Subject: Wall safe for homes and small offices

Hello,

Our dealers ask for an electronic wall safe, and we would like you to design one. We expect to sell 2,000 a year. Owners keep cash, papers and a camera in it, in a dry room.

A mason sets it in a recess 580 mm wide, 520 high and 260 deep, with at least 25 mm of mortar at the sides, above, below and behind. The front lies flush with the wall; nothing may stand out more than 35 mm. Two fitters lift it, so 40 kg is the limit. Wet mortar must not get inside.

We want at least 28 litres behind the shut door, on two levels, with 15 kg on the upper one. The door should open 80 degrees or more, and bear someone leaning on its open edge with 300 N.

It opens by a code, without any key, and the code can be changed only with the door open. There is no mains at the wall. Ordinary household cells should last a year at two openings a day, and when they are flat the owner must still get in from outside with something any shop sells. If the hand has to turn anything, 1.5 N m must do.

We will submit it for EN 14450, class S1. Expect a crowbar at the opening side, pulling with 10 kN; no 2 mm blade may pass round the door. Thieves will also drill, punch and hammer. Forcing the locked handle by hand with 5 N m must do no harm. A wrench may ruin the handle, but must not open the safe.

We are an ordinary safe and steel furniture maker: plate and sheet work, presses, machining, welding and painting in house, with regular suppliers for castings, forgings, plastics, springs, plating, glass, locks and electronics.

Regards,
Product management

---

**What the wall and the thief ask for**

Size and mass set the budget; the tools set the loads. A 10 kN pull at the opening side, shared by three bolts, is 3.3 kN each. A 300 N lean on the open door's edge, 411 mm from the pivot, gives 123 N m. The door's own 16 kg or so adds 34 N m. A forced handle must meet a weak point that I choose, outside the lock.

**Thick in front, thin in the mortar**

Only the front can be attacked directly, so the steel goes there. Frame and door are 9.53 mm S235 plate, about 5 and 10 kg. At 15 mm they would add 8.6 kg to a 33.5 kg safe and break the 40 kg limit. Sides and back are 1.9 mm DC01, about 9 kg and backed by mortar; at 4 mm they would add 10 kg.

The front is 480 × 420 mm and the body 230 deep. The back carries wings on all four edges, folded forward at 45 degrees, which stand 28 mm beyond the shell and key it into the mortar. Anchor bolts would need holes drilled in the masonry to match; the mortar is there anyway. Over the wings the body measures 515 × 457 mm. Unbroken seams join the shell to frame and back.

**A flush door that still swings**

Outside hinges would stand proud and could be cut off. The pivots therefore lie behind the jamb, and two swan necks of 4.76 mm steel, 80 mm wide, reach round it. The 157 N m over hinges 196 mm apart gives 800 N. On the neck's web, 34 mm from the pin, that is 800 × 34 / 302 mm³, about 90 MPa.

The door's inner edge swings towards the jamb on its way out. Square, it would run 4.7 mm into the jamb's line, so the hinge edge is bevelled at 30 degrees and the jamb by 1.5 mm. The gap is 1 mm elsewhere.

**Seven bolts on one quarter turn**

Three 22 mm bolts go to the opening side, two up and two down. They spin freely on their necks, which makes them awkward to saw. Thrown, they pass the faces of the folded keepers behind the frame by 17.5 mm at the side and 13 mm above and below.

A motor could drive them, but it needs a gearbox, end switches and reversing, all to save the owner a quarter turn. A knob does it. A crank of 17.5 mm radius, swung from 45 to 135 degrees, moves the main slide 2 × 17.5 × cos 45° = 24.7 mm. Two slots at 45 degrees in that slide draw the upper and lower forks by the same amount. Separate links would add pivots; the slots also let the weights of the upper and lower bolts balance each other.

Each bolt runs in a 9.53 mm guide welded to the door. The pull acts 17.7 mm from the guide's middle. Two 4 mm fillets, 26 mm long and about 12 mm apart, then see (3,330 × 17.7 / 12 + 1,670) / 73 mm², about 90 MPa.

**Blocking the slide with little current**

The obvious lock is an electromagnet whose plunger blocks the slide. A wrench on the knob would then load it sideways with about 1,450 N: on a 6 mm plunger only 5 mm out of its guide, that is over 300 MPa, and the coil could not pull it back if it bent. So a separate S355 lever is the strut, and the plunger only lifts it.

The nose overlaps the slide's shoulder by 4.3 mm. A 4 mm pull lifts it about 1.5 mm clear. The lever's tail balances nose and plunger, so a blow has little to act on.

The spindle has a 6 mm neck outside the door, which twists off at π × 6³ / 12 × 320 MPa, about 18 N m. The crank then pushes with 18,000 / 12.4 = 1,450 N, and the lever sees about 200 MPa. An 18 mm collar outside the door catches a punched spindle. Behind the door, 2.66 mm wear steel of 450 HB shields lever and electromagnet from drills, but for a 19 mm hole round the lever's soft post, which needs a hard core. A steel block with a flat tunnel closes the slot for the keypad's tail.

**Power and code**

Four AA cells give 6 V to a 5 W coil. Held for 4 seconds, it takes 20 J; 730 openings a year take 4 Wh. Two contacts on the keypad accept a 9 V block when the cells are flat. The programming switch sits in the cover, out of reach while the door is shut.

**Room for the contents**

A 42.5 mm deep cover encloses boltwork and electronics. That leaves 454 × 396 × 176 mm, or 31.7 litres. The loose shelf is 1.52 mm steel with 12 mm lips; 150 N over its 451 mm gives about 66 MPa and 0.6 mm of sag.

**Processes for 2,000 a year**

Large dies don't pay at this volume, so plate and sheet are laser cut and folded, with bend radii of one thickness. The cover, with its many holes, is turret punched. Bolts, spindle, posts and hinge pins are turned. The cover studs, 12,000 a year, are cold headed. Knob, battery box and lid justify small moulds, with draft and no undercuts. Posts and studs stand in drilled seats, which set their place and height while they are welded. The seats of the three bronze bushes are drilled and reamed after welding, because heat moves them. Body and door are powder coated, boltwork is zinc plated and the bolts are nickel plated.

Bought: electromagnet, keypad, switch, cell holder, wave spring, clips, shims, standoffs and fasteners.

**Order of assembly**

1. Weld lugs and keepers to the frame, then shell halves and back. Coat.
2. Weld posts, studs, shield plate, baffle, guides and swan necks to the door. Ream, coat, press in the bushes.
3. Fit keypad, spindle, greased slides, crank, lever, bolts, electromagnet and knob.
4. Fill the cover, plug in coil and keypad, draw the bolts and fit the cover with six nuts. Drawn bolts lie inside its walls, so it lifts off again for service.
5. Put in the shelf, tilted to pass the 388 mm opening, hang the door, slide the shims in above its upper eye, drop in and clip the hinge pins, and fit the battery lid.

**Check against the brief**

- Mortar of 25 mm: met, 30 mm behind and 31 mm or more elsewhere.
- Projection of 35 mm: met, 29 mm at the knob.
- 40 kg: met, 33.5 kg.
- 28 litres on two levels, 15 kg above: met, 31.7 litres, and 66 MPa in the shelf against DC01's 140.
- Opening 80 degrees: met, 90.
- 300 N lean: met, about 90 MPa in the swan necks, against a yield of 235.
- 2 mm blade: to be tested. The bare hinges would let the door be lifted by 1 mm, until it touched above; the gap below would then be 2 mm, less only the paint on the edges. Two shims on the upper hinge pin, above the eye, therefore cut the lift to 0.2 mm. They are 0.5 and 0.3 mm thick, and are matched to each safe as its door is hung, because welding moves the lugs. The pins' play, up to 0.1 mm each way at either hinge, can raise the free edge by another 0.2 × 411 / 196 = 0.4 mm, which leaves 1 + 0.2 + 0.4 = 1.6 mm below. The hinge side is wider at the surface but narrows to about 1.1 mm.
- Turning at 1.5 N m: to be tested. Allowing 30 N of friction, 30 × 17.5 mm is about 0.5 N m.
- Forcing at 5 N m: met, 400 N on the lever and under 60 MPa in it, against 355. The spindle's neck sees 118 MPa of shear, against about 215 at yield.
- Wrench: to be tested. The main slide is estimated at 230 MPa in one fillet at 20 N m, close to yield, so that fillet must grow or the spindle's neck get thinner.
- Crowbar at 10 kN: to be tested. The guides' welds hold if three bolts share the pull; beside one bolt alone they see 3 × 90 = 270 MPa, over yield. The guides beside the bolts and the side keeper's front bend may yield too, so both must get thicker, and the welds larger, first. The side bolts land on the frame plate, which they overlap by 12.5 mm, only when the door is about 9 mm out, with the keeper's 1.9 mm flange between.
- Opening by code, without key or mains, and code change with the door open only: provided for, but to be tested with the board's circuit and program, which are not designed here.
- Cell life, opening on a 9 V block, mortar tightness, drilling, punching, hammering and class S1: to be tested.

Weak spots that stay open: there is no relocker, and the test house must be asked whether S1 allows that. The hinge side has no bolts, and a bar there would start to bend the swan necks at about 2 kN each; they need thicker steel or a third between them. After trying the locked knob, the owner must turn it back to its stop, or the shoulder pinches the lever and the coil can't lift it; a spring must be added to return the slide over that last millimetre.

design.py (build123d, millimetres) builds the pieces and their assembly, and ends with product, the parts list, where each made piece names the folder of its shop programs. Its other words: bodies: what moves as one, the first standing still; joins: how the copies of a body hold; joints: a tree, each at 0 in the pose drawn; after: joints that move first; holds_by: the pair that keeps a setting, or hand, or load; stops: copies that meet at the end of a range; loops: pins that close a linkage; springs: their two ends; cables: drawn only; order: each copy with the way it comes from, and how far; show: about six seconds of the product at work; stands: false if it is held, hung or bolted down; mounted: what a wall, door or bench holds; along: threaded on before the wire is fixed; carries: the load of its use; yearly: how many are made in a year; spec: the ratings, loads, sizes and flows of such a product; aside: pushed off its place meanwhile; tolerances: datums, sizes and fits that matter, by piece. Part 1 of 2:

FILE: design.py
from math import asin, atan2, cos, degrees, hypot, radians, sin, tan

from build123d import *


# Stock. Every bend has an inside radius of one thickness.
PLATE = 9.53
THIN, SHEET, SLIDE_T, ARM_T = 1.52, 1.9, 2.66, 4.76

# Body, about the middle of its front
WIDTH, HEIGHT, DEPTH = 480, 420, 230
OPEN_W, OPEN_H, CROWN_H, OPEN_R, GAP = 388, 333, 356, 8, 1
SHELL_W, SHELL_H, SHELL_LIP = 458, 400, 15
SHELL_D = DEPTH - PLATE - SHEET
SHELL_EAR, SHELL_SLIT = 3, 0.5  # the corners run on to the back, and the seam weld shuts the slits beside them
BACK_W, BACK_H, BACK_CLIP = 491, 433, 20
WING, WING_ANGLE, WING_HOLE, WING_HOLE_PITCH, WING_HOLE_UP = 13, 45, 7, 66, 6
MID = BACK_H / 2 + 2 * SHEET * sin(radians(WING_ANGLE)) + WING * cos(radians(WING_ANGLE))
SILL_Z, SILL_FROM, SILL_TO, KEEPER_HOLE = OPEN_H / 2, -200, 171, 24
JAMB_X, JAMB_L = 189, 320  # side keeper
SHELF_W, SHELF_D, SHELF_LIP, SHELF_Y, SHELF_Z = 451, 151, 12, 75, 1.5
RAIL_L, RAIL_LEG = 144, 16  # from lip to lip of the shelf

# Hinges
OPEN_ANGLE, HINGE_Z, ARM_H, ARM_REACH = 90, 78, 80, 31.5
PIVOT_X, LUG_R, EYE_Z, EYE_R, EYE_TAIL, ARM_START = 218, 8.5, 98, 8, 26, 10.5
PIVOT_Y = PLATE + LUG_R
PIN_D, PIN_HEAD, PIN_HOLE, LUG_L, HINGE_PLAY = 9.95, (14, 3), 10, 20, 2
BUSH_SEAT, BUSH_D, BUSH_BORE, BUSH_L, BUSH_RIM, BUSH_RIM_T = 12, 12.05, 10.1, 9, 16, 2
LUG_SPAN = 2 * LUG_L + PLATE + BUSH_RIM_T + HINGE_PLAY
PIN_GRIP, PIN_L = LUG_SPAN + 0.5, LUG_SPAN + 4
SHIM_D, SHIMS = 16, (0.5, 0.3)  # above the upper eye, matched to leave the door 0.2 of lift
BEVEL, BEVEL_LAND, JAMB_BEVEL = 30, 1, 1.5  # let the door's hinge edge pass the jamb

# Door, from the middle of its inner face: x to the free edge, y up, z into the safe
COVER_FROM, COVER_TO, COVER_H, COVER_D, COVER_GAP, CORNER_GAP = -178, 184, 314, 42.5, 1, 0.3
COVER_IN = COVER_D - THIN
STUDS = [(x, y) for x in (-149, 12, 170) for y in (-142, 142)]
STUD_D, STUD_M, STUD_THREAD, STUD_RELIEF, STUD_HOLE = 12, 8, 12, (6.4, 2), 9.5
SEAT_D, SEAT_L = STUD_D + 0.1, 3  # studs and posts stand on the floors of drilled seats
BOLT_D, BOLT_OUT, BOLT_PITCH, BOLT_Z, BOLT_HOLE, PAIR_X = 22, 22.5, 76, 22, 24, 26
SPINDLE_X, CAP_RIM, CAP_RIM_T = 88, 15, 2
BOARD_POSTS = [(-78, 41), (-78, -42), (12, -13)]
SHIELD_POSTS = [(72, 31), (142, 46), (142, 15)]
SWITCH_AT, SWITCH_PITCH, SWITCH_WINDOW, SWITCH_THROW = (-11, 41), 48, (30, 18), 15
SWITCH_POSTS = [(SWITCH_AT[0] + s * SWITCH_PITCH / 2, SWITCH_AT[1]) for s in (-1, 1)]
SOUND_AT, SOUND_SLOT, SPARE_AT, SPARE_D = (-58, -21), (6, 3), (61, 30), 3
EMBOSS_AT, EMBOSS_TOP, EMBOSS_R, EMBOSS_H = (34, 14), (32, 9), 2, 1.2
BOX_AT, LID, LID_H, LID_EAR, WALL = (110, -44), (82, 50), 6, (-16, 30), 1.5
WELL, WELL_D, WINDOW, BOX_RIM, BOX_SCREW_X = (63, 39), 27, (63.5, 39.5), (78.4, 41.6), 36.2
LEAD_AT, LEAD_HOLE, RIB_X, RIB_H = (-14, -13.7), (7, 5.5), 24, 20
TOE_X, TOE_W, TOE_L, TOE_Z, NOTCH = 16, 10, 2.2, -1.9, (11, 8)  # the lid hooks behind the cover
NOTCH_AT = (BOX_AT[0] + TOE_X, BOX_AT[1] - LID[1] / 2 - 0.2 + NOTCH[1] / 2)
BOX_SCREWS = [(BOX_AT[0] + s * BOX_SCREW_X, BOX_AT[1]) for s in (-1, 1)]
LID_SCREW = (BOX_AT[0] + LID_EAR[0], BOX_AT[1] + LID_EAR[1])
DECK_POSTS, STANDOFF_D, STANDOFF_L = BOARD_POSTS + SHIELD_POSTS + SWITCH_POSTS, 4.2, 8
STANDOFFS = [*DECK_POSTS, LID_SCREW]

# Boltwork, all on the door and greased with lithium grease in every slot, guide and pivot
CRANK_R, CRANK_FROM, SWING = 17.5, 45, 90
STROKE = CRANK_R * (cos(radians(CRANK_FROM)) - cos(radians(CRANK_FROM + SWING)))  # draws the bolts inside the cover, which then lifts off
CRANK_PIN = (SPINDLE_X + CRANK_R * cos(radians(CRANK_FROM)), CRANK_R * sin(radians(CRANK_FROM)))
BOLT_L, NECK_D, NECK_HOLE, NECK_GRIP, NECK_L = 42, 10, 10.8, 2.9, 6
SIDE_FACE, TOP_FACE = COVER_TO + BOLT_OUT - BOLT_L, COVER_H / 2 + BOLT_OUT - BOLT_L
GUIDE_HOLE, GUIDE_W, GUIDE_FOOT, GUIDE_GAP = 22.6, 34, 26, 3
MAIN_Z, CROSS_Z, CRANK_Z, FLANGE_TOP, TAB = 5.7, 8.5, 9, 31.5, 20
RUN_D, SLOT, SLOT_L, POST_Y, FOLLOWER_Y = 7.9, 8.3, STROKE + 3, 38, 78
POSTS, STOP_AT, STOP_PLAY = [(PAIR_X, POST_Y), (PAIR_X, -POST_Y)], (118, -20), 0.1
POST_SHOULDER, POST_ROOM, SHORT_ROOM, POST_END = SEAT_L + MAIN_Z, 7.3, 5, 2.5
DRIVE_PIN_L, RIVET_D, RIVET_HEAD, RIVET_HEAD_T = 4.5, 5.2, 7.5, 1.5
SPINDLE_D, FLATS, TAIL_D, TAIL_END, SPINDLE_CLIP = 9.95, 8, 6, 37, BUSH_RIM_T + 2
SQUARE_END, THREAD_END = CRANK_Z + SLIDE_T - 0.3, 23
CAP_D, CAP_HOLE, CAP_L, CAP_BORE, CAP_BORE_L, CAP_GRIP = 11.9, 12, 12, 6.5, 9, THIN + 0.35
KNOB_D, KNOB_H, KNOB_WALL, KNOB_GAP, KNOB_KEY, WAVE_L = 52, 28, 2.5, 1, 13, 3
COLLAR_D, COLLAR_T, COLLAR_Z = 18, 3, -PLATE - WAVE_L  # outside the door, against a punch; coned, against pliers
SHEAR_D, SHEAR_L = 6, 2  # a forced knob twists off here at about 18 N m, before the lock gives
KNOB_HUB = COLLAR_Z - COLLAR_T - SHEAR_L
SPINDLE_END, SPINDLE_TAP = KNOB_HUB - KNOB_KEY, 7
KNOB_FLOOR = KNOB_WALL - SPINDLE_END - PLATE - KNOB_GAP
CLIPS = {5: (11, 0.7), 6: (12, 0.7), 8: (16, 1), 10: (20, 1.2)}  # DIN 6799, by groove: outside, thickness

# Lock
DECK, LOCK_WASHER_T = COVER_D - STANDOFF_L, 0.5
LEVER_AT, LEVER_Z, LEVER_BORE, LEVER_HUB = (89, 58), MAIN_Z - 1, 8, 7.5
NOSE, NOSE_DROP, NOSE_GAP, OVERLAP, LINK, LINK_D, LINK_L = 33, 2, 1, 4.3, (22, 5), 3, 14
WEIGHT_X, WEIGHT_Y = (-25, -10), (-21, 17)
SEATS = {**dict.fromkeys([*STUDS, *POSTS, STOP_AT], SEAT_L), LEVER_AT: POST_SHOULDER - LEVER_Z}
MAGNET, YOKE, COIL_R, MAGNET_SCREW_PITCH = (16, 30, 19), 2, 6.8, 15
MAGNET_X, LINK_Y, MAGNET_Z = LEVER_AT[0] + LINK[0], LEVER_AT[1] + LINK[1], 17
PLUNGER_D, PLUNGER_L, PLUNGER_TIP, PULL, GUIDE_Y = 6, 40, LINK_Y - 3.5, 4, LINK_Y + 7
SPRING_D, SPRING_WIRE, SPRING_L, SPRING_FREE = 7.2, 0.45, 12, 14.5
SPRING_Y = GUIDE_Y + SHEET + CLIPS[5][1]
MAGNET_Y = SPRING_Y + SPRING_L + MAGNET[1] / 2
MAGNET_SCREWS = [s * MAGNET_SCREW_PITCH / 2 for s in (-1, 1)]
BRACKET_SCREWS, BRACKET_TAP = [(88, 84), (88, 104)], 4.5
BOARD_T, BOARD_OUTLINE = 1.6, [(-84, -48), (18, -48), (18, 27), (-44, 27), (-44, 47), (-84, 47)]
PLUGS = {"cells": (18, -27), "coil": (-84, 10), "switch": (-62, 47), "keypad": (-55, -48)}
TIE_W, TIE_T, TIE_REACH, TIE_UP = 7, 2.5, 8, 3.5  # a cable tie's screw mount, and where the leads lie on it
TIE_SCREWS = [(100, 138), (-45, 134)]
DOOR_TAPS = BRACKET_SCREWS + TIE_SCREWS
KEYPAD_AT, KEYPAD, RIBBON_AT, RIBBON_SLOT = (-40, 0), (84, 140), (-55, -60), (20, 8)
BAFFLE, BAFFLE_UP, TUNNEL, TUNNEL_UP, TUNNEL_R = (38, 54), 14, (22, 2), 6, 7
HOLDER, HOLDER_UP, CELL_L = (58, 31.4, 29.4), 1.4, 50.3
CELLS = [(y * 7.6, z * 7.5, y * z) for y in (-1, 1) for z in (-1, 1)]
HOLDER_AT = (BOX_AT[0], BOX_AT[1] + HOLDER_UP, COVER_D - WELL_D + WALL + HOLDER[2] / 2)

UP_FROM = (Align.CENTER, Align.CENTER, Align.MIN)
DOWN_FROM = (Align.CENTER, Align.CENTER, Align.MAX)


def flange(at, heading, width, length, t, angle=90, on=Plane.XY, flare=(0, 0), lap=0):
    """Folds a flange from an edge of the sheet (heading 0 is +y), and returns its plane."""
    edge = on.location * Pos(*at) * Rot(0, 0, heading)
    centre = 2 * t if angle > 0 else -t
    section = edge * Pos(0, 0, t / 2) * Face.make_rect(width, t, Plane.XZ)
    revolve(section, Axis((0, 0, centre), (angle, 0, 0)).located(edge), abs(angle))
    leaf = edge * Pos(0, 0, centre) * Rot(angle, 0, 0) * Pos(0, 0, -centre)
    half = width / 2 + lap
    outline = Wire.make_polygon([(-half, 0), (half, 0), (half + flare[1], length), (-half - flare[0], length)])
    extrude(leaf * Face(outline), t, dir=Plane(leaf).z_dir)
    return Plane(leaf)


def pierce(places, d, t, on=Plane.XY):
    """Round holes through a sheet."""
    for place in places:
        add(on.location * Pos(*place) * Solid.make_cylinder(d / 2, t), mode=Mode.SUBTRACT)


def turned(profile):
    """A piece of revolution about z, from its (diameter, z) corners."""
    with BuildPart() as piece:
        with BuildSketch(Plane.XZ):
            Polygon(*[(d / 2, z) for d, z in profile], align=None)
        revolve(axis=Axis.Z)
    return piece.part


def groove(shaft, size, z):
    """Corners of a DIN 6799 clip groove that begins at z."""
    end = z + CLIPS[size][1] + 0.05
    return [(shaft, z), (size, z), (size, end), (shaft, end)]


def arched(inset):
    """The door opening, seen from inside: arched above and below, rounded at the free edge."""
    x, y, crown = OPEN_W / 2 - inset, OPEN_H / 2 - inset, CROWN_H / 2 - inset
    with BuildSketch() as shape:
        with BuildLine():
            for s in (-1, 1):
                ThreePointArc((-x, s * y), (0, s * crown), (x, s * y))
                Line((s * x, -y), (s * x, y))
        make_face()
        fillet(shape.vertices().group_by(Axis.X)[-1], OPEN_R - inset)
    return shape.sketch


def make_frame():
    with BuildPart() as frame:
        with BuildSketch():
            RectangleRounded(WIDTH, HEIGHT, 2)
            add(arched(0), mode=Mode.SUBTRACT)
        extrude(amount=PLATE)
        with BuildSketch(Plane.XZ), Locations((-OPEN_W / 2, 0)):
            Polygon((0, 0), (0, JAMB_BEVEL), (-JAMB_BEVEL, 0), align=None)
        extrude(amount=OPEN_H / 2, both=True, mode=Mode.SUBTRACT)
    return frame.part


def make_shell_half():
    floor, side, lip = SHELL_W - 4 * SHEET, SHELL_H / 2 - 2 * SHEET, SHELL_LIP - SHEET
    root, inset = SHELL_D / 2 - 2 * SHEET, SHELL_EAR + SHELL_SLIT
    with BuildPart() as shell:
        Box(floor, SHELL_D, SHEET, align=UP_FROM)
        lips = [(Pos(0, root), floor - 2 * inset, (-lip, -lip))]
        for s in (-1, 1):
            wall = flange((s * floor / 2, 0), -s * 90, SHELL_D, side, SHEET)
            lips.append((wall.location * Pos(-s * root, (side + inset) / 2) * Rot(0, 0, s * 90), side - inset, (-lip, 0)[::s]))
        for edge, width, flare in lips:
            with Locations(edge):
                Box(width + 2 * SHELL_SLIT, 2 * SHEET, SHEET, align=(Align.CENTER, Align.MIN, Align.MIN), mode=Mode.SUBTRACT)
                with Locations([(s * (width + SHELL_SLIT) / 2, 0) for s, cut in zip((-1, 1), flare) if cut]):
                    Box(SHELL_SLIT, SHEET, SHEET, align=UP_FROM, mode=Mode.SUBTRACT)
            flange((0, 0), 0, width, lip, SHEET, -90, on=Plane(edge), flare=flare)
    return shell.part


def make_back():
    with BuildPart() as back:
        with BuildSketch() as plan:
            Rectangle(BACK_W, BACK_H)
            chamfer(plan.vertices(), BACK_CLIP)
        extrude(amount=SHEET)
        for s in (-1, 1):
            flange((0, s * BACK_H / 2), 90 - s * 90, BACK_W - 2 * BACK_CLIP, WING, SHEET, WING_ANGLE, flare=(-WING, -WING))
            wing = flange((s * BACK_W / 2, 0), -s * 90, BACK_H - 2 * BACK_CLIP, WING, SHEET, WING_ANGLE, flare=(-WING, -WING))
            pierce([(x * WING_HOLE_PITCH / 2, WING_HOLE_UP) for x in (-1, 1)], WING_HOLE, SHEET, on=wing)
    return back.part


def keeper(length, height, holes):
    """A channel behind the frame that takes the bolts and stops the door."""
    web = 2 * BOLT_Z - 4 * SHEET
    with BuildPart() as channel:
        Box(length, web, SHEET, align=UP_FROM)
        for s in (-1, 1):
            flange((0, s * web / 2), 90 - s * 90, length, height - 2 * SHEET, SHEET)
        pierce([(x, 0) for x in holes], KEEPER_HOLE, SHEET)
    return channel.part


def make_sill_keeper():
    middle = (SILL_FROM + SILL_TO) / 2
    return keeper(SILL_TO - SILL_FROM, SHELL_H / 2 - SHEET - SILL_Z, [-PAIR_X + s * BOLT_PITCH / 2 - middle for s in (-1, 1)])


def make_side_keeper():
    return keeper(JAMB_L, SHELL_W / 2 - SHEET - JAMB_X, [-BOLT_PITCH, 0, BOLT_PITCH])


def make_shelf():
    top = SHELF_D - 4 * THIN
    with BuildPart() as shelf:
        Box(SHELF_W, top, THIN, align=UP_FROM)
        for s in (-1, 1):
            flange((0, s * top / 2), 90 - s * 90, SHELF_W, SHELF_LIP - 2 * THIN, THIN, -90)
    return shelf.part


def make_shelf_rail():
    leg = RAIL_LEG - 2 * SHEET
    with BuildPart() as rail:
        with Locations((0, leg / 2 - RAIL_LEG)):
            Box(RAIL_L, leg, SHEET, align=UP_FROM)
        flange((0, -2 * SHEET), 0, RAIL_L, leg, SHEET)
    return rail.part


def make_hinge_lug():
    """A round knuckle: its two welds lie in the flares between it and the frame, within its own width."""
    return make_ring(PIN_HOLE, 2 * LUG_R, LUG_L)


def make_hinge_pin():
    """Drops in by hand from above, and is clipped below."""
    head, high = PIN_HEAD
    return turned([(0, -PIN_L), (PIN_D - 2, -PIN_L), (PIN_D, 1 - PIN_L), *groove(PIN_D, 8, -PIN_GRIP - CLIPS[8][1] - 0.05),
                   (PIN_D, 0), (head, 0), (head, high), (0, high)])


def make_hinge_eye():
    back = ARM_T - LUG_R
    with BuildPart() as eye:
        with BuildSketch():
            Circle(EYE_R)
            Polygon((back, 0), (EYE_R, 0), (EYE_R, 12), (2, EYE_TAIL), (back, EYE_TAIL), align=None)
            Circle(BUSH_SEAT / 2, mode=Mode.SUBTRACT)
        extrude(amount=PLATE)
    return eye.part


def make_hinge_arm():
    """A swan neck: its long leg is welded to the door, its short leg stops on the frame."""
    web = ARM_REACH - LUG_R - 2 * ARM_T
    with BuildPart() as arm:
        Box(web, ARM_H, ARM_T, align=UP_FROM)
        flange((web / 2, 0), -90, ARM_H, ARM_REACH - ARM_START - ARM_T, ARM_T, -90)
        flange((-web / 2, 0), 90, ARM_H, ARM_REACH + LUG_R - ARM_T, ARM_T, -90)
    return arm.part


def make_bush():
    return turned([(BUSH_BORE, -BUSH_L), (BUSH_D - 0.5, -BUSH_L), (BUSH_D, 0.8 - BUSH_L), (BUSH_D, 0), (BUSH_RIM, 0),
                   (BUSH_RIM, BUSH_RIM_T), (BUSH_BORE + 0.6, BUSH_RIM_T), (BUSH_BORE, BUSH_RIM_T - 0.3)])


def make_door():
    edge = GAP - OPEN_W / 2
    with BuildPart() as door:
        extrude(arched(GAP), PLATE)
        with BuildSketch(Plane.XZ):
            Polygon((edge, BEVEL_LAND), (edge + (PLATE - BEVEL_LAND) * tan(radians(BEVEL)), PLATE), (edge, PLATE), align=None)
        extrude(amount=CROWN_H / 2, both=True, mode=Mode.SUBTRACT)
        pierce([(SPINDLE_X, 0)], BUSH_SEAT, PLATE)
        for place, depth in SEATS.items():
            pierce([place], SEAT_D, depth, on=Plane.XY.offset(PLATE - depth))
        for d, depth in (3, BRACKET_TAP), (2.5, BRACKET_TAP + 1):  # M3
            pierce(DOOR_TAPS, d, depth, on=Plane.XY.offset(PLATE - depth))
        with BuildSketch(), Locations(RIBBON_AT):
            SlotOverall(*RIBBON_SLOT)
        extrude(amount=PLATE, mode=Mode.SUBTRACT)
    return door.part


def make_ribbon_baffle():
    """Shuts the door's slot from behind; the keypad's tail leaves by a flat tunnel that points away from lock and board."""
    with BuildPart() as baffle:
        with BuildSketch(), Locations((0, BAFFLE_UP - BAFFLE[1] / 2)):
            RectangleRounded(*BAFFLE, 2)
        extrude(amount=PLATE)
        with BuildSketch(), Locations((0, TUNNEL_UP - BAFFLE[1])):
            RectangleRounded(TUNNEL[0], 2 * BAFFLE[1], TUNNEL_R)
        extrude(amount=TUNNEL[1], mode=Mode.SUBTRACT)
    return baffle.part


def make_anti_drill_plate():
    with BuildPart() as plate:
        with BuildSketch() as plan:
            Polygon((68, -18), (100, -18), (110, -4), (136, -4), (136, 119), (68, 119), align=None)
            fillet(plan.vertices(), 4)
        extrude(amount=SLIDE_T)
        pierce([(SPINDLE_X, 0)], 22, SLIDE_T)
        pierce([LEVER_AT], STUD_D + 7, SLIDE_T)
        pierce(BRACKET_SCREWS, 4.5, SLIDE_T)
    return plate.part


def make_cover_stud():
    end, (neck, relief) = COVER_IN + STUD_THREAD, STUD_RELIEF
    return turned([(0, -SEAT_L), (STUD_D - 1, -SEAT_L), (STUD_D, 0.5 - SEAT_L), (STUD_D, COVER_IN), (neck, COVER_IN), (neck, COVER_IN + relief),
                   (STUD_M, COVER_IN + relief), (STUD_M, end - 0.8), (STUD_M - 1.6, end), (0, end)])


def make_bolt_guide():
    """Stands on the door round its bolt, and takes the pull of a lever on the door."""
    half, foot = GUIDE_W / 2, GUIDE_FOOT / 2
    with BuildPart() as guide:
        with BuildSketch() as plan:
            Polygon((BOLT_Z, -foot), (BOLT_Z, foot), (BOLT_Z / 2, half), (-half, half), (-half, -half), (BOLT_Z / 2, -half), align=None)
            fillet(plan.vertices().group_by(Axis.X)[0], 10)
            Circle(GUIDE_HOLE / 2, mode=Mode.SUBTRACT)
        extrude(amount=PLATE)
    return guide.part


def make_cover():
    length, height, middle = COVER_TO - COVER_FROM - 4 * THIN, COVER_H - 4 * THIN, (COVER_FROM + COVER_TO) / 2
    wall, hole_y = COVER_D - COVER_GAP - 2 * THIN, COVER_D - 2 * THIN - BOLT_Z
    with BuildPart() as cover:
        with Locations((middle, 0)):
            Box(length, height, THIN, align=UP_FROM)
        for s in (-1, 1):  # the top and bottom walls lap over the ends of the side walls
            top = flange((middle, s * height / 2), 90 - s * 90, length, wall, THIN, -90, lap=2 * THIN)
            pierce([(s * (PAIR_X - middle) + x * BOLT_PITCH / 2, hole_y) for x in (-1, 1)], BOLT_HOLE, THIN, on=top)
            side = flange((middle + s * length / 2, 0), -s * 90, height, wall, THIN, -90, lap=THIN - CORNER_GAP)
        pierce([(x * BOLT_PITCH, hole_y) for x in (-1, 0, 1)], BOLT_HOLE, THIN, on=side)
        for z, mode in (THIN, Mode.ADD), (0, Mode.SUBTRACT):
            with BuildSketch(Plane.XY.offset(z)), Locations(EMBOSS_AT):
                RectangleRounded(*(size + 2 * EMBOSS_H for size in EMBOSS_TOP), EMBOSS_R + EMBOSS_H)
            extrude(amount=EMBOSS_H, taper=45, mode=mode)
        with BuildSketch():
            with Locations(BOX_AT):
                Rectangle(*WINDOW)
            with Locations(NOTCH_AT):
                Rectangle(*NOTCH)
            with Locations(SWITCH_AT):
                Rectangle(*SWITCH_WINDOW)
            with Locations(SOUND_AT):
                SlotOverall(*SOUND_SLOT, rotation=90)
        extrude(amount=THIN, mode=Mode.SUBTRACT)
        pierce(STUDS, STUD_HOLE, THIN)
        pierce(STANDOFFS, STANDOFF_D, THIN)
        pierce([(SPINDLE_X, 0)], CAP_HOLE, THIN)
        pierce([SPARE_AT], SPARE_D, THIN)
        pierce(BOX_SCREWS, 3.4, THIN)
    return cover.part


def post(room):
    """A post on the door, with so much room between its shoulder and its clip."""
    top = POST_SHOULDER + room + POST_END
    return turned([(0, 0), (STUD_D - 1, 0), (STUD_D, 0.5), (STUD_D, POST_SHOULDER), (RUN_D, POST_SHOULDER),
                   *groove(RUN_D, 6, POST_SHOULDER + room), (RUN_D, top - 0.4), (RUN_D - 0.8, top), (0, top)])


def make_guide_post():
    return post(POST_ROOM)

def make_short_post():
    return post(SHORT_ROOM)

def make_bolt():
    return turned([(0, -NECK_L), (NECK_D - 0.8, -NECK_L), (NECK_D, 0.4 - NECK_L), *groove(NECK_D, 8, -NECK_GRIP - CLIPS[8][1] - 0.05),
                   (NECK_D, 0), (BOLT_D - 1, 0), (BOLT_D, 0.5), (BOLT_D, BOLT_L - 1), (BOLT_D - 2, BOLT_L), (0, BOLT_L)])


def make_main_slide():
    """Carries the side bolts; its sloping slots work the upper and lower pairs, and its shoulder meets the blocking lever."""
    edge, span, rise = SIDE_FACE - 2 * SLIDE_T, BOLT_PITCH + TAB / 2, MAIN_Z + 2 * SLIDE_T
    shoulder, top = LEVER_AT[0] + NOSE + NOSE_GAP, LEVER_AT[1] - NOSE_DROP + OVERLAP
    head, strip, half, waist = PAIR_X - 12, edge - 11, FOLLOWER_Y + 12, 31
    with BuildPart() as slide:
        with BuildSketch() as plan:
            Polygon((head, -half), (33, -half), (60, -63), (60, -waist), (strip - 14, -waist), (strip, -55), (strip, -span), (edge, -span),
                    (edge, span), (strip, span), (strip, top), (shoulder, top), (shoulder, waist), (60, waist), (60, 63), (33, half),
                    (head, half), align=None)
            fillet([v for v in plan.vertices() if v.X < edge - 1 and (v - Vertex(shoulder, top, 0)).center().length > 1], 4)
            with Locations((edge, -BOLT_PITCH / 2), (edge, BOLT_PITCH / 2)):
                RectangleRounded(3, BOLT_PITCH - TAB, 1, mode=Mode.SUBTRACT)  # bend relief
            for y, play in (POST_Y, 0.6), (-POST_Y, 0):
                with Locations((PAIR_X + STROKE / 2, y)):
                    SlotCenterToCenter(SLOT_L, SLOT + play, mode=Mode.SUBTRACT)
            with Locations((STOP_AT[0] + STROKE / 2, STOP_AT[1])):
                SlotOverall(STROKE + RUN_D + 2 * STOP_PLAY, SLOT, mode=Mode.SUBTRACT)  # its ends stop the stroke
            for s in (-1, 1):
                with Locations((PAIR_X + STROKE / 2, s * (FOLLOWER_Y - STROKE / 2))):
                    SlotCenterToCenter(SLOT_L / cos(radians(45)), SLOT, rotation=-s * 45, mode=Mode.SUBTRACT)
            with Locations((SPINDLE_X + STROKE / 2, 0)):
                SlotCenterToCenter(STROKE, SPINDLE_D + 2, mode=Mode.SUBTRACT)
            with Locations((CRANK_PIN[0], (CRANK_R + 3) / 2)):
                SlotCenterToCenter(CRANK_R - 1, SLOT, rotation=90, mode=Mode.SUBTRACT)
        extrude(amount=SLIDE_T)
        for y in (-1, 0, 1):
            carrier = flange((edge, y * BOLT_PITCH), -90, TAB, FLANGE_TOP - rise, SLIDE_T)
            pierce([(0, BOLT_Z - rise)], NECK_HOLE, SLIDE_T, on=carrier)
    return slide.part


def make_vertical_slide():
    """A fork that carries two bolts past the middle stud. Its follower lies between its post and the bolts' guides."""
    edge, rise = TOP_FACE - 2 * SLIDE_T, CROSS_Z + 2 * SLIDE_T
    outer, inner = (BOLT_PITCH + TAB) / 2, (BOLT_PITCH - TAB) / 2
    half = [(12, POST_Y - 11), (12, 90), (outer, 114), (outer, edge), (inner, edge), (inner, 118)]
    with BuildPart() as slide:
        with BuildSketch() as plan:
            Polygon(*half, *[(-x, y) for x, y in reversed(half)], align=None)
            fillet([v for v in plan.vertices() if v.Y < edge - 1], 5)
            with Locations((0, POST_Y + STROKE / 2)):
                SlotCenterToCenter(SLOT_L, SLOT, rotation=90, mode=Mode.SUBTRACT)
        extrude(amount=SLIDE_T)
        pierce([(0, FOLLOWER_Y)], RIVET_D, SLIDE_T)
        for s in (-1, 1):
            carrier = flange((s * BOLT_PITCH / 2, edge), 0, TAB, FLANGE_TOP - rise, SLIDE_T)
            pierce([(0, BOLT_Z - rise)], NECK_HOLE, SLIDE_T, on=carrier)
    return slide.part


def make_drive_pin():
    top = SLIDE_T + RIVET_HEAD_T
    return turned([(0, -DRIVE_PIN_L), (RUN_D - 0.8, -DRIVE_PIN_L), (RUN_D, 0.4 - DRIVE_PIN_L), (RUN_D, 0), (RIVET_D, 0),
                   (RIVET_D, SLIDE_T), (RIVET_HEAD, SLIDE_T), (RIVET_HEAD, top - 0.6), (RIVET_HEAD - 2, top), (0, top)])


def square(play):
    with BuildSketch() as section:
        Circle((SPINDLE_D + play) / 2)
        Rectangle(FLATS + play, FLATS + play, mode=Mode.INTERSECT)
    return section.sketch


def make_crank():
    with BuildPart() as crank:
        with BuildSketch():
            with Locations((CRANK_R / 2, 0)):
                SlotCenterToCenter(CRANK_R, 20)
            add(square(0.2), mode=Mode.SUBTRACT)
        extrude(amount=SLIDE_T)
        pierce([(CRANK_R, 0)], RIVET_D, SLIDE_T)
    return crank.part


def make_spindle():
    (neck, relief), cone = STUD_RELIEF, COLLAR_Z - COLLAR_T
    with BuildPart() as spindle:
        add(turned([(0, SPINDLE_END), (SPINDLE_D - 1, SPINDLE_END), (SPINDLE_D, SPINDLE_END + 0.5), (SPINDLE_D, KNOB_HUB),
                    (SHEAR_D, KNOB_HUB), (SHEAR_D, cone), (BUSH_SEAT, cone), (COLLAR_D, COLLAR_Z - 1), (COLLAR_D, COLLAR_Z),
                    (SPINDLE_D, COLLAR_Z), *groove(SPINDLE_D, 8, SPINDLE_CLIP - 0.05), (SPINDLE_D, SQUARE_END), (neck, SQUARE_END),
                    (neck, SQUARE_END + relief), (STUD_M, SQUARE_END + relief), (STUD_M, THREAD_END - 1), (TAIL_D, THREAD_END),
                    (TAIL_D, TAIL_END - 1), (TAIL_D - 2, TAIL_END), (0, TAIL_END)]))
        for start, end in (SPINDLE_END, KNOB_HUB), (CRANK_Z, SQUARE_END):
            with Locations((0, 0, start)), PolarLocations(FLATS / 2 + 1, 4):
                Box(2, SPINDLE_D, end - start, align=UP_FROM, mode=Mode.SUBTRACT)
        with Locations((0, 0, SPINDLE_END)):
            Cylinder(2, SPINDLE_TAP, align=UP_FROM, mode=Mode.SUBTRACT)  # M4
            Cylinder(1.65, SPINDLE_TAP + 2, align=UP_FROM, mode=Mode.SUBTRACT)
    return spindle.part


def make_spindle_cap():
    """The closed brass bearing for the spindle's inner end."""
    clip = -CAP_GRIP - CLIPS[10][1] - 0.05
    return turned([(0, CAP_BORE_L - CAP_L + 0.3 * CAP_BORE), (CAP_BORE, CAP_BORE_L - CAP_L), (CAP_BORE, -CAP_L), (CAP_D - 1, -CAP_L),
                   (CAP_D, 0.5 - CAP_L), *groove(CAP_D, 10, clip), (CAP_D, 0), (CAP_RIM, 0), (CAP_RIM, CAP_RIM_T - 0.5),
                   (CAP_RIM - 1, CAP_RIM_T), (0, CAP_RIM_T)])


def make_knob():
    """A fluted knob, keyed to the spindle's square"""
    hub = -KNOB_HUB - PLATE - KNOB_GAP
    with BuildPart() as knob:
        for inset, mode in (0, Mode.ADD), (KNOB_WALL, Mode.SUBTRACT):
            for z in 0, KNOB_H - inset:
                less = inset + z * tan(radians(1.5))
                with BuildSketch(Plane.XY.offset(z)) as plan:
                    Circle(KNOB_D / 2 - less)
                    with PolarLocations(KNOB_D / 2 + 6, 6):
                        Circle(9 + less, mode=Mode.SUBTRACT)
                    fillet(plan.vertices(), 6 - less)
            loft(ruled=True, mode=mode)
            fillet(knob.edges().filter_by_position(Axis.Z, z - 0.01, z + 0.01), 1 if inset else 3)
        with Locations((0, 0, hub)):
            Cone(7.3, 7.7, KNOB_H - hub - 1, align=UP_FROM)
            add(extrude(square(0.4), KNOB_KEY, taper=0.6, mode=Mode.PRIVATE), mode=Mode.SUBTRACT)
        fillet(knob.edges().filter_by_position(Axis.Z, z - 0.01, z + 0.01).sort_by(SortBy.LENGTH)[-1], 0.7)
        with Locations((0, 0, KNOB_FLOOR)):
            Cone(5.9, 6.1, KNOB_H - KNOB_FLOOR, align=UP_FROM, mode=Mode.SUBTRACT)
        fillet(knob.edges().filter_by_position(Axis.Z, KNOB_FLOOR - 0.01, KNOB_FLOOR + 0.01), 1)
        pierce([(0, 0)], 4.5, KNOB_H)
    return knob.part


def make_blocking_lever():
    """A strut between the main slide's shoulder and a post. Its weight balances nose and plunger, so that a blow can't lift it."""
    (back, front), (low, high) = WEIGHT_X, WEIGHT_Y
    with BuildPart() as lever:
        with BuildSketch() as plan:
            Polygon((back, low), (front, low), (front, -LEVER_HUB), (LEVER_HUB, -LEVER_HUB), (LEVER_HUB, 3), (NOSE, -NOSE_DROP), (NOSE, 4),
                    (NOSE - 6, 10), (LEVER_HUB, 11), (front, LEVER_HUB), (front, high), (back, high), align=None)
            fillet([v for v in plan.vertices() if v.X < NOSE - 1], 2.5)
            with Locations((LINK[0] + 0.5, LINK[1])):
                SlotCenterToCenter(2.5, LINK_D + 0.4, mode=Mode.SUBTRACT)
        extrude(amount=ARM_T)
        pierce([(0, 0)], LEVER_BORE, ARM_T)
    return lever.part


def make_magnet_bracket():
    """Holds the electromagnet on the door; its lug guides and stops the plunger."""
    root, end = GUIDE_Y + 2 * SHEET, MAGNET_Y + MAGNET[1] / 2
    edge, middle, up = MAGNET_X - MAGNET[2] / 2 - 2 * SHEET, (root + end) / 2, MAGNET_Z - SLIDE_T - 2 * SHEET
    with BuildPart() as bracket:
        with BuildSketch() as plan:
            Polygon((82, root), (edge, root), (edge, end), (82, end), align=None)
            fillet(plan.vertices().group_by(Axis.X)[0], 3)
        extrude(amount=SHEET)
        pierce(BRACKET_SCREWS, 3.4, SHEET)
        wall = flange((edge, middle), -90, end - root, up + MAGNET[0] / 2, SHEET)
        pierce([(middle - MAGNET_Y - y, up) for y in MAGNET_SCREWS], 3.4, SHEET, on=wall)
        reach = MAGNET[2] / 2 - SHEET
        lug = flange((middle - root, up), -90, 12, reach + 6, SHEET, -90, on=wall)
        pierce([(0, reach)], PLUNGER_D + 0.8, SHEET, on=lug)
    return bracket.part


def make_lock_shield():
    """Hangs in the cover over lever and electromagnet; its skirt stands between them and the spindle."""
    left, right, root, skirt = 66, 126, 23, 15
    with BuildPart() as shield:
        with BuildSketch() as plan:
            Polygon((left, root), (right, root), (right, root + 3), (135, root + 3), (135, 10.5), (149, 10.5), (149, 52), (right, 62),
                    (right, 118), (92, 118), (left, 80), align=None)
            fillet([v for v in plan.vertices() if abs(v.Y - root) > 1], 1.5)
        extrude(amount=SHEET)
        flange(((left + right) / 2, root), 180, right - left, skirt, SHEET, -90)
        pierce(SHIELD_POSTS, 3.4, SHEET)
    return shield.part


def make_plunger_spring():
    bore = SPRING_D - 2 * SPRING_WIRE
    return turned([(bore, 0), (SPRING_D, 0), (SPRING_D, SPRING_L), (bore, SPRING_L)])


def make_battery_box():
    with BuildPart() as box:
        with BuildSketch():
            RectangleRounded(*BOX_RIM, 1.5)
        extrude(amount=WALL)
        with BuildSketch():
            RectangleRounded(*WELL, 3)
        extrude(amount=WELL_D, dir=(0, 0, -1), taper=1)
        fillet(box.edges().group_by(Axis.Z)[0], 2)
        fillet(box.faces().filter_by(Plane.XY).sort_by(Axis.Z)[1].inner_wires()[0].edges(), 0.4)
        with BuildSketch(Plane.XY.offset(WALL)):
            RectangleRounded(*(size - 2 * WALL for size in WELL), 1.5)
        extrude(amount=WELL_D, dir=(0, 0, -1), taper=1, mode=Mode.SUBTRACT)
        fillet(box.faces().filter_by(Plane.XY).sort_by(Axis.Z)[1].edges(), 0.7)
        pierce([(s * BOX_SCREW_X, 0) for s in (-1, 1)], 3.4, WALL)
        with BuildSketch(Plane.XY.offset(WALL - WELL_D)):  # the holder lies on two ribs, its leads coiled between them
            with Locations([(s * RIB_X, HOLDER_UP - HOLDER[1] / 2 - 0.3) for s in (-1, 1)]):
                Rectangle(1.3, 3.8, align=(Align.CENTER, Align.MAX))
        extrude(amount=RIB_H, taper=0.6)
        with BuildSketch(Plane.XY.offset(-WELL_D)), Locations(LEAD_AT):
            RectangleRounded(*LEAD_HOLE, 1)
        extrude(amount=WALL, mode=Mode.SUBTRACT)
    return box.part


def make_battery_lid():
    with BuildPart() as lid:
        with BuildSketch():
            RectangleRounded(*LID, 2.5)
        extrude(amount=LID_H, taper=2)
        fillet(lid.edges().group_by(Axis.Z)[-1], 1)
        with BuildSketch():
            with Locations((LID_EAR[0], LID_EAR[1] - 4)):
                SlotCenterToCenter(8, 9, rotation=90)
            with Locations((-LID[0] / 2, 0)):
                RectangleRounded(5, 8, 1.5)  # finger lug
        extrude(amount=2.2)
        with BuildSketch():
            RectangleRounded(*(size - 2 * WALL for size in LID), 1)
        extrude(amount=LID_H - WALL, taper=2, mode=Mode.SUBTRACT)
        fillet(lid.faces().filter_by(Plane.XY).sort_by(Axis.Z)[-2].edges(), 0.5)
        pierce([LID_EAR], 3.4, LID_H)
        with Locations((TOE_X, WALL - LID[1] / 2)):
            Box(TOE_W, WALL, -TOE_Z, align=(Align.CENTER, Align.MAX, Align.MAX))
        with BuildSketch(Plane.XY.offset(TOE_Z)), Locations((TOE_X, WALL - LID[1] / 2)):
            Rectangle(TOE_W, WALL + TOE_L, align=(Align.CENTER, Align.MAX))
        extrude(amount=WALL, dir=(0, 0, -1), taper=3)
        fillet(lid.edges().filter_by(Axis.X).filter_by_position(Axis.Z, TOE_Z - 0.01, TOE_Z + 0.01).sort_by(Axis.Y)[1], 0.4)
    return lid.part


def make_control_board():
    with BuildPart() as board:
        with BuildSketch() as plan:
            Polygon(*BOARD_OUTLINE, align=None)
            fillet(plan.vertices(), 2)
        extrude(amount=BOARD_T)
        pierce(BOARD_POSTS, 3.2, BOARD_T)
    return board.part


# Bought parts


def make_screw(d, length):
    head, high = {3: (5.6, 2.4), 4: (8, 3.1)}[d]
    with BuildPart() as screw:
        add(turned([(0, -length), (0.77 * d, -length), (d, 0.12 * d - length), (d, 0), (head, 0), (head, 0.45 * high),
                    (0.85 * head, 0.8 * high), (0.6 * head, high), (0, high)]))
        with Locations((0, 0, high)):
            for angle in 0, 90:
                Box(0.9 * d, 0.22 * d, 0.6 * high, rotation=(0, 0, angle), align=DOWN_FROM, mode=Mode.SUBTRACT)
    return screw.part


def make_lock_nut(d):
    flats, body, high = {3: (5.5, 2.4, 4), 8: (13, 6.8, 9.2)}[d]
    with BuildPart() as nut:
        with BuildSketch():
            RegularPolygon(flats / 2, 6, major_radius=False)
        extrude(amount=high)
        add(turned([(d, 0), (flats, 0), (1.17 * flats, 0.1 * d), (1.17 * flats, body - 0.1 * d), (flats, body), (0.94 * flats, body),
                    (0.94 * flats, high - d / 8), (0.8 * flats, high), (d, high)]), mode=Mode.INTERSECT)
    return nut.part


def make_ring(bore, outside, length):
    return turned([(bore, 0), (outside, 0), (outside, length), (bore, length)])


def make_clip(size):
    outside, t = CLIPS[size]
    with BuildPart() as clip:
        add(make_ring(size, outside, t))
        Box(outside, 0.87 * size, t, align=(Align.MIN, Align.CENTER, Align.MIN), mode=Mode.SUBTRACT)
    return clip.part


def make_electromagnet():
    with BuildPart() as magnet:
        Box(*MAGNET)
        Box(MAGNET[0], MAGNET[1] - 2 * YOKE, MAGNET[2] - 2 * YOKE, mode=Mode.SUBTRACT)
        Cylinder(COIL_R, MAGNET[1] - YOKE, rotation=(90, 0, 0))
        pierce([(0, 0)], PLUNGER_D + 0.2, PLUNGER_TIP + PLUNGER_L + PULL - SPRING_Y - SPRING_L, on=Plane.ZX.offset(-MAGNET[1] / 2))
        pierce([(0, y) for y in MAGNET_SCREWS], 3, YOKE, on=Plane.XY.offset(MAGNET[2] / 2 - YOKE))  # M3
    return magnet.part


def make_plunger():
    with BuildPart() as plunger:
        add(turned([(0, 0), (PLUNGER_D - 1, 0), (PLUNGER_D, 0.5), *groove(PLUNGER_D, 5, GUIDE_Y + SHEET - PLUNGER_TIP - 0.05),
                    (PLUNGER_D, PLUNGER_L), (0, PLUNGER_L)]))
        with Locations((0, 0, LINK_Y - PLUNGER_TIP)):
            Cylinder(LINK_D / 2, PLUNGER_D, rotation=(90, 0, 0), mode=Mode.SUBTRACT)
    return plunger.part


def make_switch():
    with BuildPart() as switch:
        Box(SWITCH_PITCH + 10, 9, BOARD_T, align=DOWN_FROM)
        Box(38, 21, 12)
        with Locations((0, 0, 6)):
            Box(SWITCH_THROW + 5, 4.2, 4, align=DOWN_FROM, mode=Mode.SUBTRACT)
        with Locations((-5, 0, -6), (5, 0, -6)):
            Box(0.8, 3, 4, align=DOWN_FROM)
        pierce([(s * SWITCH_PITCH / 2, 0) for s in (-1, 1)], 3.4, BOARD_T, on=Plane.XY.offset(-BOARD_T))
    return switch.part


def make_switch_slider():
    with BuildPart() as slider:
        Box(14, 17, 4.5, align=UP_FROM)
        Box(5, 4, 3.8, align=DOWN_FROM)
        with Locations((0, 0, 4.5)), GridLocations(3, 0, 3, 1):
            Cylinder(0.7, 12, rotation=(90, 0, 0))
    return slider.part


def make_keypad():
    """Twelve keys, four lamps, and two contacts 12.7 apart for a 9 V block (IEC 6LR61)"""
    with BuildPart() as keypad:
        with BuildSketch():
            RectangleRounded(*KEYPAD, 8)
        extrude(amount=1)
        with BuildSketch(Plane.XY.offset(1)):
            with GridLocations(23, 22, 3, 4):
                RectangleRounded(18, 17, 3)
            with Locations((0, 56)), GridLocations(16, 0, 4, 1):
                Circle(2.5)
            with Locations((0, -56)), GridLocations(12.7, 0, 2, 1):
                Circle(3.5)
        extrude(amount=0.8)
    return keypad.part


def make_cell_holder():
    room = HOLDER[0] - 3
    with BuildPart() as holder:
        Box(*HOLDER)
        fillet(holder.edges(), 1)
        for y, z, way in CELLS:
            with Locations((0, y, z)):
                Cylinder(7.35, room, rotation=(0, 90, 0), mode=Mode.SUBTRACT)
            with Locations((0, y, 1.5 * z)):
                Box(room, 13.4, abs(z), mode=Mode.SUBTRACT)
            for s in (-1, 1):  # spring and stud
                with Locations((s * (room + CELL_L) / 4, y, z)):
                    Cylinder(2 if s == way else 4, (room - CELL_L) / 2, rotation=(0, 90, 0))
    return holder.part


def make_cable_tie():
    with BuildPart() as tie:
        with BuildSketch(), Locations((0, -TIE_REACH / 2)):
            RectangleRounded(TIE_W, TIE_REACH + TIE_W, 1.5)
        extrude(amount=TIE_T)
        pierce([(0, 0)], 3.4, TIE_T)
        with Locations((0, -TIE_REACH, TIE_UP)):
            Box(2.5, 6, 4)
            Box(2.5, 3.6, 1.6, mode=Mode.SUBTRACT)
    return tie.part


def make_cell():
    return turned([(0, 0), (13.5, 0), (14.3, 0.5), (14.3, 48.6), (13.5, 49.1), (5.1, 49.1), (5.1, CELL_L), (0, CELL_L)])


# Places: the body's middle, the door's inner face, and a hinge's axis on the door
BODY = Pos(0, 0, MID)
INWARD = Plane((0, 0, 0), x_dir=(-1, 0, 0), z_dir=(0, 1, 0)).location
AXIS = BODY * Pos(PIVOT_X, PIVOT_Y) * Rot(0, 0, OPEN_ANGLE)
DOOR = AXIS * Pos(-PIVOT_X, -LUG_R) * INWARD
SPINDLE = DOOR * Pos(SPINDLE_X, 0) * Rot(0, 0, CRANK_FROM)
PAIRS = [DOOR * Pos(PAIR_X, 0) * Rot(0, 0, angle) for angle in (0, 180)]
BOLTS = [DOOR * Pos(SIDE_FACE, y * BOLT_PITCH, BOLT_Z) * Rot(0, 90, 0) for y in (1, 0, -1)]
BOLTS += [pair * Pos(s * BOLT_PITCH / 2, TOP_FACE, BOLT_Z) * Rot(0, 0, 90) * Rot(0, 90, 0) for pair in PAIRS for s in (-1, 1)]
COIL = DOOR * Pos(MAGNET_X, MAGNET_Y, MAGNET_Z) * Rot(0, -90, 0)
PLUNGER = DOOR * Pos(MAGNET_X, 0, MAGNET_Z) * Rot(-90, 0, 0)
DECK_SEATS = [DOOR * Pos(*at, DECK - (SHEET if at in SHIELD_POSTS else BOARD_T)) for at in DECK_POSTS]
EYES = [s * EYE_Z - PLATE / 2 for s in (-1, 1)]
UNDER_LUGS = [EYES[0] - BUSH_RIM_T - LUG_L, EYES[1] - BUSH_RIM_T - LUG_L - HINGE_PLAY / 2]
LUGS = [z + up for z in UNDER_LUGS for up in (0, LUG_SPAN - LUG_L)]
SHORT_POSTS = [(*STOP_AT, MAIN_Z), (*LEVER_AT, LEVER_Z)]
POST_CLIPS = [(x, y, MAIN_Z + POST_ROOM) for x, y in POSTS] + [(x, y, z + SHORT_ROOM) for x, y, z in SHORT_POSTS]

if __name__ == "__main__":
    shell, sill, rail, lug = make_shell_half(), make_sill_keeper(), make_shelf_rail(), make_hinge_lug()

    arm, eye, bush, pin, stud, nut = make_hinge_arm(), make_hinge_eye(), make_bush(), make_hinge_pin(), make_cover_stud(), make_lock_nut(8)
    long_post, short_post, guide, tie = make_guide_post(), make_short_post(), make_bolt_guide(), make_cable_tie()
    fork, drive_pin, bolt, cell = make_vertical_slide(), make_drive_pin(), make_bolt(), make_cell()
    clip6, clip8, washer, standoff = make_clip(6), make_clip(8), make_ring(8.4, 16, 1.6), make_ring(3, STANDOFF_D, STANDOFF_L)
    short_screw, tie_screw, screw, box_screw = (make_screw(3, length) for length in (4, 6, 8, 10))
    small_nut, lock_washer = make_lock_nut(3), make_ring(3.2, 7, LOCK_WASHER_T)
    flip = Rot(0, 180, 0)
    assembly = Compound(children=[
        BODY * INWARD * make_frame(),  # Frame-1
        *[BODY * Rot(0, a, 0) * Pos(0, PLATE + SHELL_D / 2, -SHELL_H / 2) * shell for a in (0, 180)],  # Shell half
        BODY * Pos(0, DEPTH) * Rot(90, 0, 0) * make_back(),  # Back-1
        *[BODY * Pos((SILL_FROM + SILL_TO) / 2, PLATE + BOLT_Z) * Rot(a, 0, 0) * Pos(0, 0, SILL_Z) * sill for a in (180, 0)],  # Sill keeper
        BODY * Pos(-JAMB_X, PLATE + BOLT_Z) * Rot(0, -90, 0) * make_side_keeper(),  # Side keeper-1
        *[BODY * Pos(PIVOT_X, PIVOT_Y, z) * lug for z in LUGS],  # Hinge lug
        *[BODY * Pos(s * (SHELL_W / 2 - SHEET), SHELF_Y + SHELF_D / 2, SHELF_Z - THIN) * Rot(0, 0, -s * 90) * Rot(90, 0, 0) * rail for s in (-1, 1)],  # Shelf rail
        BODY * Pos(0, SHELF_Y + SHELF_D / 2, SHELF_Z - THIN) * make_shelf(),  # Shelf-1
        *[AXIS * Pos(0, 0, z + LUG_SPAN) * pin for z in UNDER_LUGS],  # Hinge pin
        *[AXIS * Pos(0, 0, z + LUG_SPAN - PIN_GRIP) * flip * clip8 for z in UNDER_LUGS],  # Hinge clip
        AXIS * Pos(0, 0, EYES[1] + PLATE) * make_ring(PIN_HOLE, SHIM_D, SHIMS[0]),  # Thick shim-1
        AXIS * Pos(0, 0, EYES[1] + PLATE + SHIMS[0]) * make_ring(PIN_HOLE, SHIM_D, SHIMS[1]),  # Thin shim-1
        DOOR * Pos(0, 0, -PLATE) * make_door(),  # Door-1
        *[AXIS * Pos(-(ARM_REACH + LUG_R) / 2, ARM_REACH, s * HINGE_Z) * Rot(-90, 0, 0) * arm for s in (-1, 1)],  # Hinge arm
        *[AXIS * Pos(0, 0, z) * eye for z in EYES],  # Hinge eye
        *[AXIS * Pos(0, 0, z) * flip * bush for z in EYES],  # Bush
        SPINDLE * bush,  # Bush-3
        DOOR * make_anti_drill_plate(),  # Anti-drill plate-1
        *[DOOR * Pos(x, y) * stud for x, y in STUDS],  # Cover stud
        *[place * Pos(0, 0, GUIDE_GAP) * guide for place in BOLTS],  # Bolt guide
        DOOR * Pos(*RIBBON_AT) * make_ribbon_baffle(),  # Ribbon baffle-1
        DOOR * Pos(0, 0, COVER_IN) * make_cover(),  # Cover-1
        *[DOOR * Pos(x, y, COVER_D) * nut for x, y in STUDS],  # Cover nut
        *[DOOR * Pos(x, y, -SEAT_L) * long_post for x, y in POSTS],  # Guide post
        *[DOOR * Pos(x, y, z - POST_SHOULDER) * short_post for x, y, z in SHORT_POSTS],  # Short post
        *[DOOR * Pos(x, y, z + SLIDE_T) * washer for x, y, z in [*[(*xy, CROSS_Z) for xy in POSTS], SHORT_POSTS[0]]],  # Post washer
        *[DOOR * Pos(*place) * Rot(0, 0, -90) * clip6 for place in POST_CLIPS],  # Post clip
        DOOR * Pos(0, 0, MAIN_Z) * make_main_slide(),  # Main slide-1
        *[pair * Pos(0, 0, CROSS_Z) * fork for pair in PAIRS],  # Vertical slide
        *[pair * Pos(0, FOLLOWER_Y, CROSS_Z) * drive_pin for pair in PAIRS],  # Drive pin
        SPINDLE * Pos(CRANK_R, 0, CRANK_Z) * drive_pin,  # Drive pin-3
        *[place * bolt for place in BOLTS],  # Bolt
        *[place * Pos(0, 0, -NECK_GRIP - CLIPS[8][1]) * clip8 for place in BOLTS],  # Bolt clip
        SPINDLE * make_spindle(),  # Spindle-1
        SPINDLE * Pos(0, 0, CRANK_Z) * make_crank(),  # Crank-1
        SPINDLE * Pos(0, 0, CRANK_Z + SLIDE_T) * nut,  # Crank nut-1
        SPINDLE * Pos(0, 0, COVER_D) * make_spindle_cap(),  # Spindle cap-1
        DOOR * Pos(SPINDLE_X, 0, COVER_D - CAP_GRIP) * flip * make_clip(10),  # Cap clip-1
        SPINDLE * Pos(0, 0, COLLAR_Z) * make_ring(11.5, 15.5, WAVE_L),  # Wave spring-1
        SPINDLE * Pos(0, 0, BUSH_RIM_T) * make_ring(10.5, 20, 2),  # Spindle washer-1
        DOOR * Pos(SPINDLE_X, 0, SPINDLE_CLIP) * clip8,  # Spindle clip-1
        SPINDLE * Pos(0, 0, -PLATE - KNOB_GAP) * flip * make_knob(),  # Knob-1
        SPINDLE * Pos(0, 0, SPINDLE_END - KNOB_WALL) * flip * make_screw(4, 8),  # Knob screw, thread lock-1
        *[DOOR * Pos(x, y, COVER_D) * flip * standoff for x, y in STANDOFFS],  # Standoff
        *[place * flip * lock_washer for place in DECK_SEATS],  # Spring washer
        *[place * flip * Pos(0, 0, LOCK_WASHER_T) * screw for place in DECK_SEATS],  # Standoff screw
        DOOR * Pos(0, 0, DECK - SHEET) * make_lock_shield(),  # Lock shield-1
        DOOR * Pos(*LEVER_AT, LEVER_Z) * make_blocking_lever(),  # Blocking lever-1
        DOOR * Pos(0, 0, SLIDE_T) * make_magnet_bracket(),  # Magnet bracket-1
        *[DOOR * Pos(x, y, SLIDE_T + SHEET) * screw for x, y in BRACKET_SCREWS],  # Bracket screw, thread lock
        COIL * make_electromagnet(),  # Electromagnet-1
        DOOR * Pos(MAGNET_X, LINK_Y, MAGNET_Z + PLUNGER_D / 2 - LINK_L) * make_ring(1.8, LINK_D, LINK_L),  # Link pin-1
        PLUNGER * Pos(0, 0, PLUNGER_TIP) * make_plunger(),  # Plunger-1
        PLUNGER * Pos(0, 0, GUIDE_Y + SHEET) * make_clip(5),  # Plunger clip-1
        PLUNGER * Pos(0, 0, SPRING_Y) * make_plunger_spring(),  # Plunger spring-1
        *[COIL * Pos(0, y, MAGNET[2] / 2 + SHEET) * short_screw for y in MAGNET_SCREWS],  # Magnet screw, thread lock
        DOOR * Pos(0, 0, DECK - BOARD_T) * make_control_board(),  # Control board-1
        DOOR * Pos(*SWITCH_AT, DECK) * make_switch(),  # Programming switch-1
        DOOR * Pos(SWITCH_AT[0] - SWITCH_THROW / 2, SWITCH_AT[1], DECK + 6) * make_switch_slider(),  # Switch slider-1
        DOOR * Pos(*KEYPAD_AT, -PLATE) * flip * make_keypad(),  # Keypad-1
        DOOR * Pos(*BOX_AT, COVER_D) * make_battery_box(),  # Battery box-1
        *[DOOR * Pos(x, y, COVER_D + WALL) * box_screw for x, y in BOX_SCREWS],  # Box screw
        *[DOOR * Pos(*at, COVER_IN - under) * flip * small_nut for at, under in zip(BOX_SCREWS, (TIE_T, 0))],  # Box nut
        *[DOOR * place * tie for place in [Pos(*BOX_SCREWS[0], COVER_IN) * Rot(0, 0, -90) * flip, *[Pos(x, y) for x, y in TIE_SCREWS]]],  # Cable tie
        *[DOOR * Pos(x, y, TIE_T) * tie_screw for x, y in TIE_SCREWS],  # Tie screw, thread lock
        DOOR * Pos(*HOLDER_AT) * make_cell_holder(),  # Cell holder-1
        *[DOOR * Pos(*HOLDER_AT) * Pos(-way * CELL_L / 2, y, z) * Rot(0, way * 90, 0) * cell for y, z, way in CELLS],  # Cell
        DOOR * Pos(*BOX_AT, COVER_D) * make_battery_lid(),  # Battery lid-1
        DOOR * Pos(*LID_SCREW, COVER_D + 2.2) * screw,  # Lid screw-1
    ])


def at(x, y, z=0):
    """A point of the door, in the safe's frame."""
    return [round(v, 3) for v in (DOOR * Pos(x, y, z)).position]


def way(x, y, z):
    """A direction or move of the door, in the safe's frame."""
    return [round(a - b, 3) for a, b in zip(at(x, y, z), at(0, 0))]


def copies(name, count, first=1):
    return [f"{name}-{n}" for n in range(first, first + count)]


def put(names, direction=None, travel=60):
    step = {"put": [names] if isinstance(names, str) else names}
    return step | {"from": direction, "travel": travel} if direction else step


def made(name, material, finish, **more):
    return {name: {"folder": name.lower().replace(" ", "_").replace("-", "_"), "material": material, "finish": finish, **more}}


def lead(finish, d, *points):
    return {"d": d, "finish": finish, "through": [["door", at(*point), way(*direction)] for point, direction in points]}


BLUE, RED, ZINC, BLACK = "#33414f paint", "#c0281e paint", "zinc steel", "black plastic"
S235, DC01, C10C = "mild steel S235", "steel DC01", "cold-heading steel C10C"
INSIDE, OUTSIDE, FREE_EDGE, HINGE_EDGE, UP, DOWN = way(0, 0, 1), way(0, 0, -1), way(1, 0, 0), way(-1, 0, 0), [0, 0, 1], [0, 0, -1]
BEHIND, PLUG_Z, LEAD_Y = [0, 1, 0], DECK + 2.4, HOLDER_AT[1] - HOLDER[1] / 2 - 0.8
MAGNET_NAME = "pull solenoid 6 V 5 W, 7 ohm, 25% duty, open frame 30 x 19 x 16, stroke 4, plunger with cross hole"
SWITCH_NAME = "panel slide switch, 1 pole, 30 V 0.5 A, with detent"
PULLED, DRAWN = {"plunger": PULL}, {"plunger": PULL, "knob": SWING}
OVERRUN = round(degrees(STOP_PLAY / CRANK_PIN[1]), 1)
KNOB_RANGE, BOLT_RANGE = [-OVERRUN, SWING + OVERRUN], [-STOP_PLAY, STROKE + STOP_PLAY]
LEVER_SWING = degrees(atan2(LINK[1] + PULL, LINK[0]) - asin(LINK[1] / hypot(LINK[0], LINK[1] + PULL)))
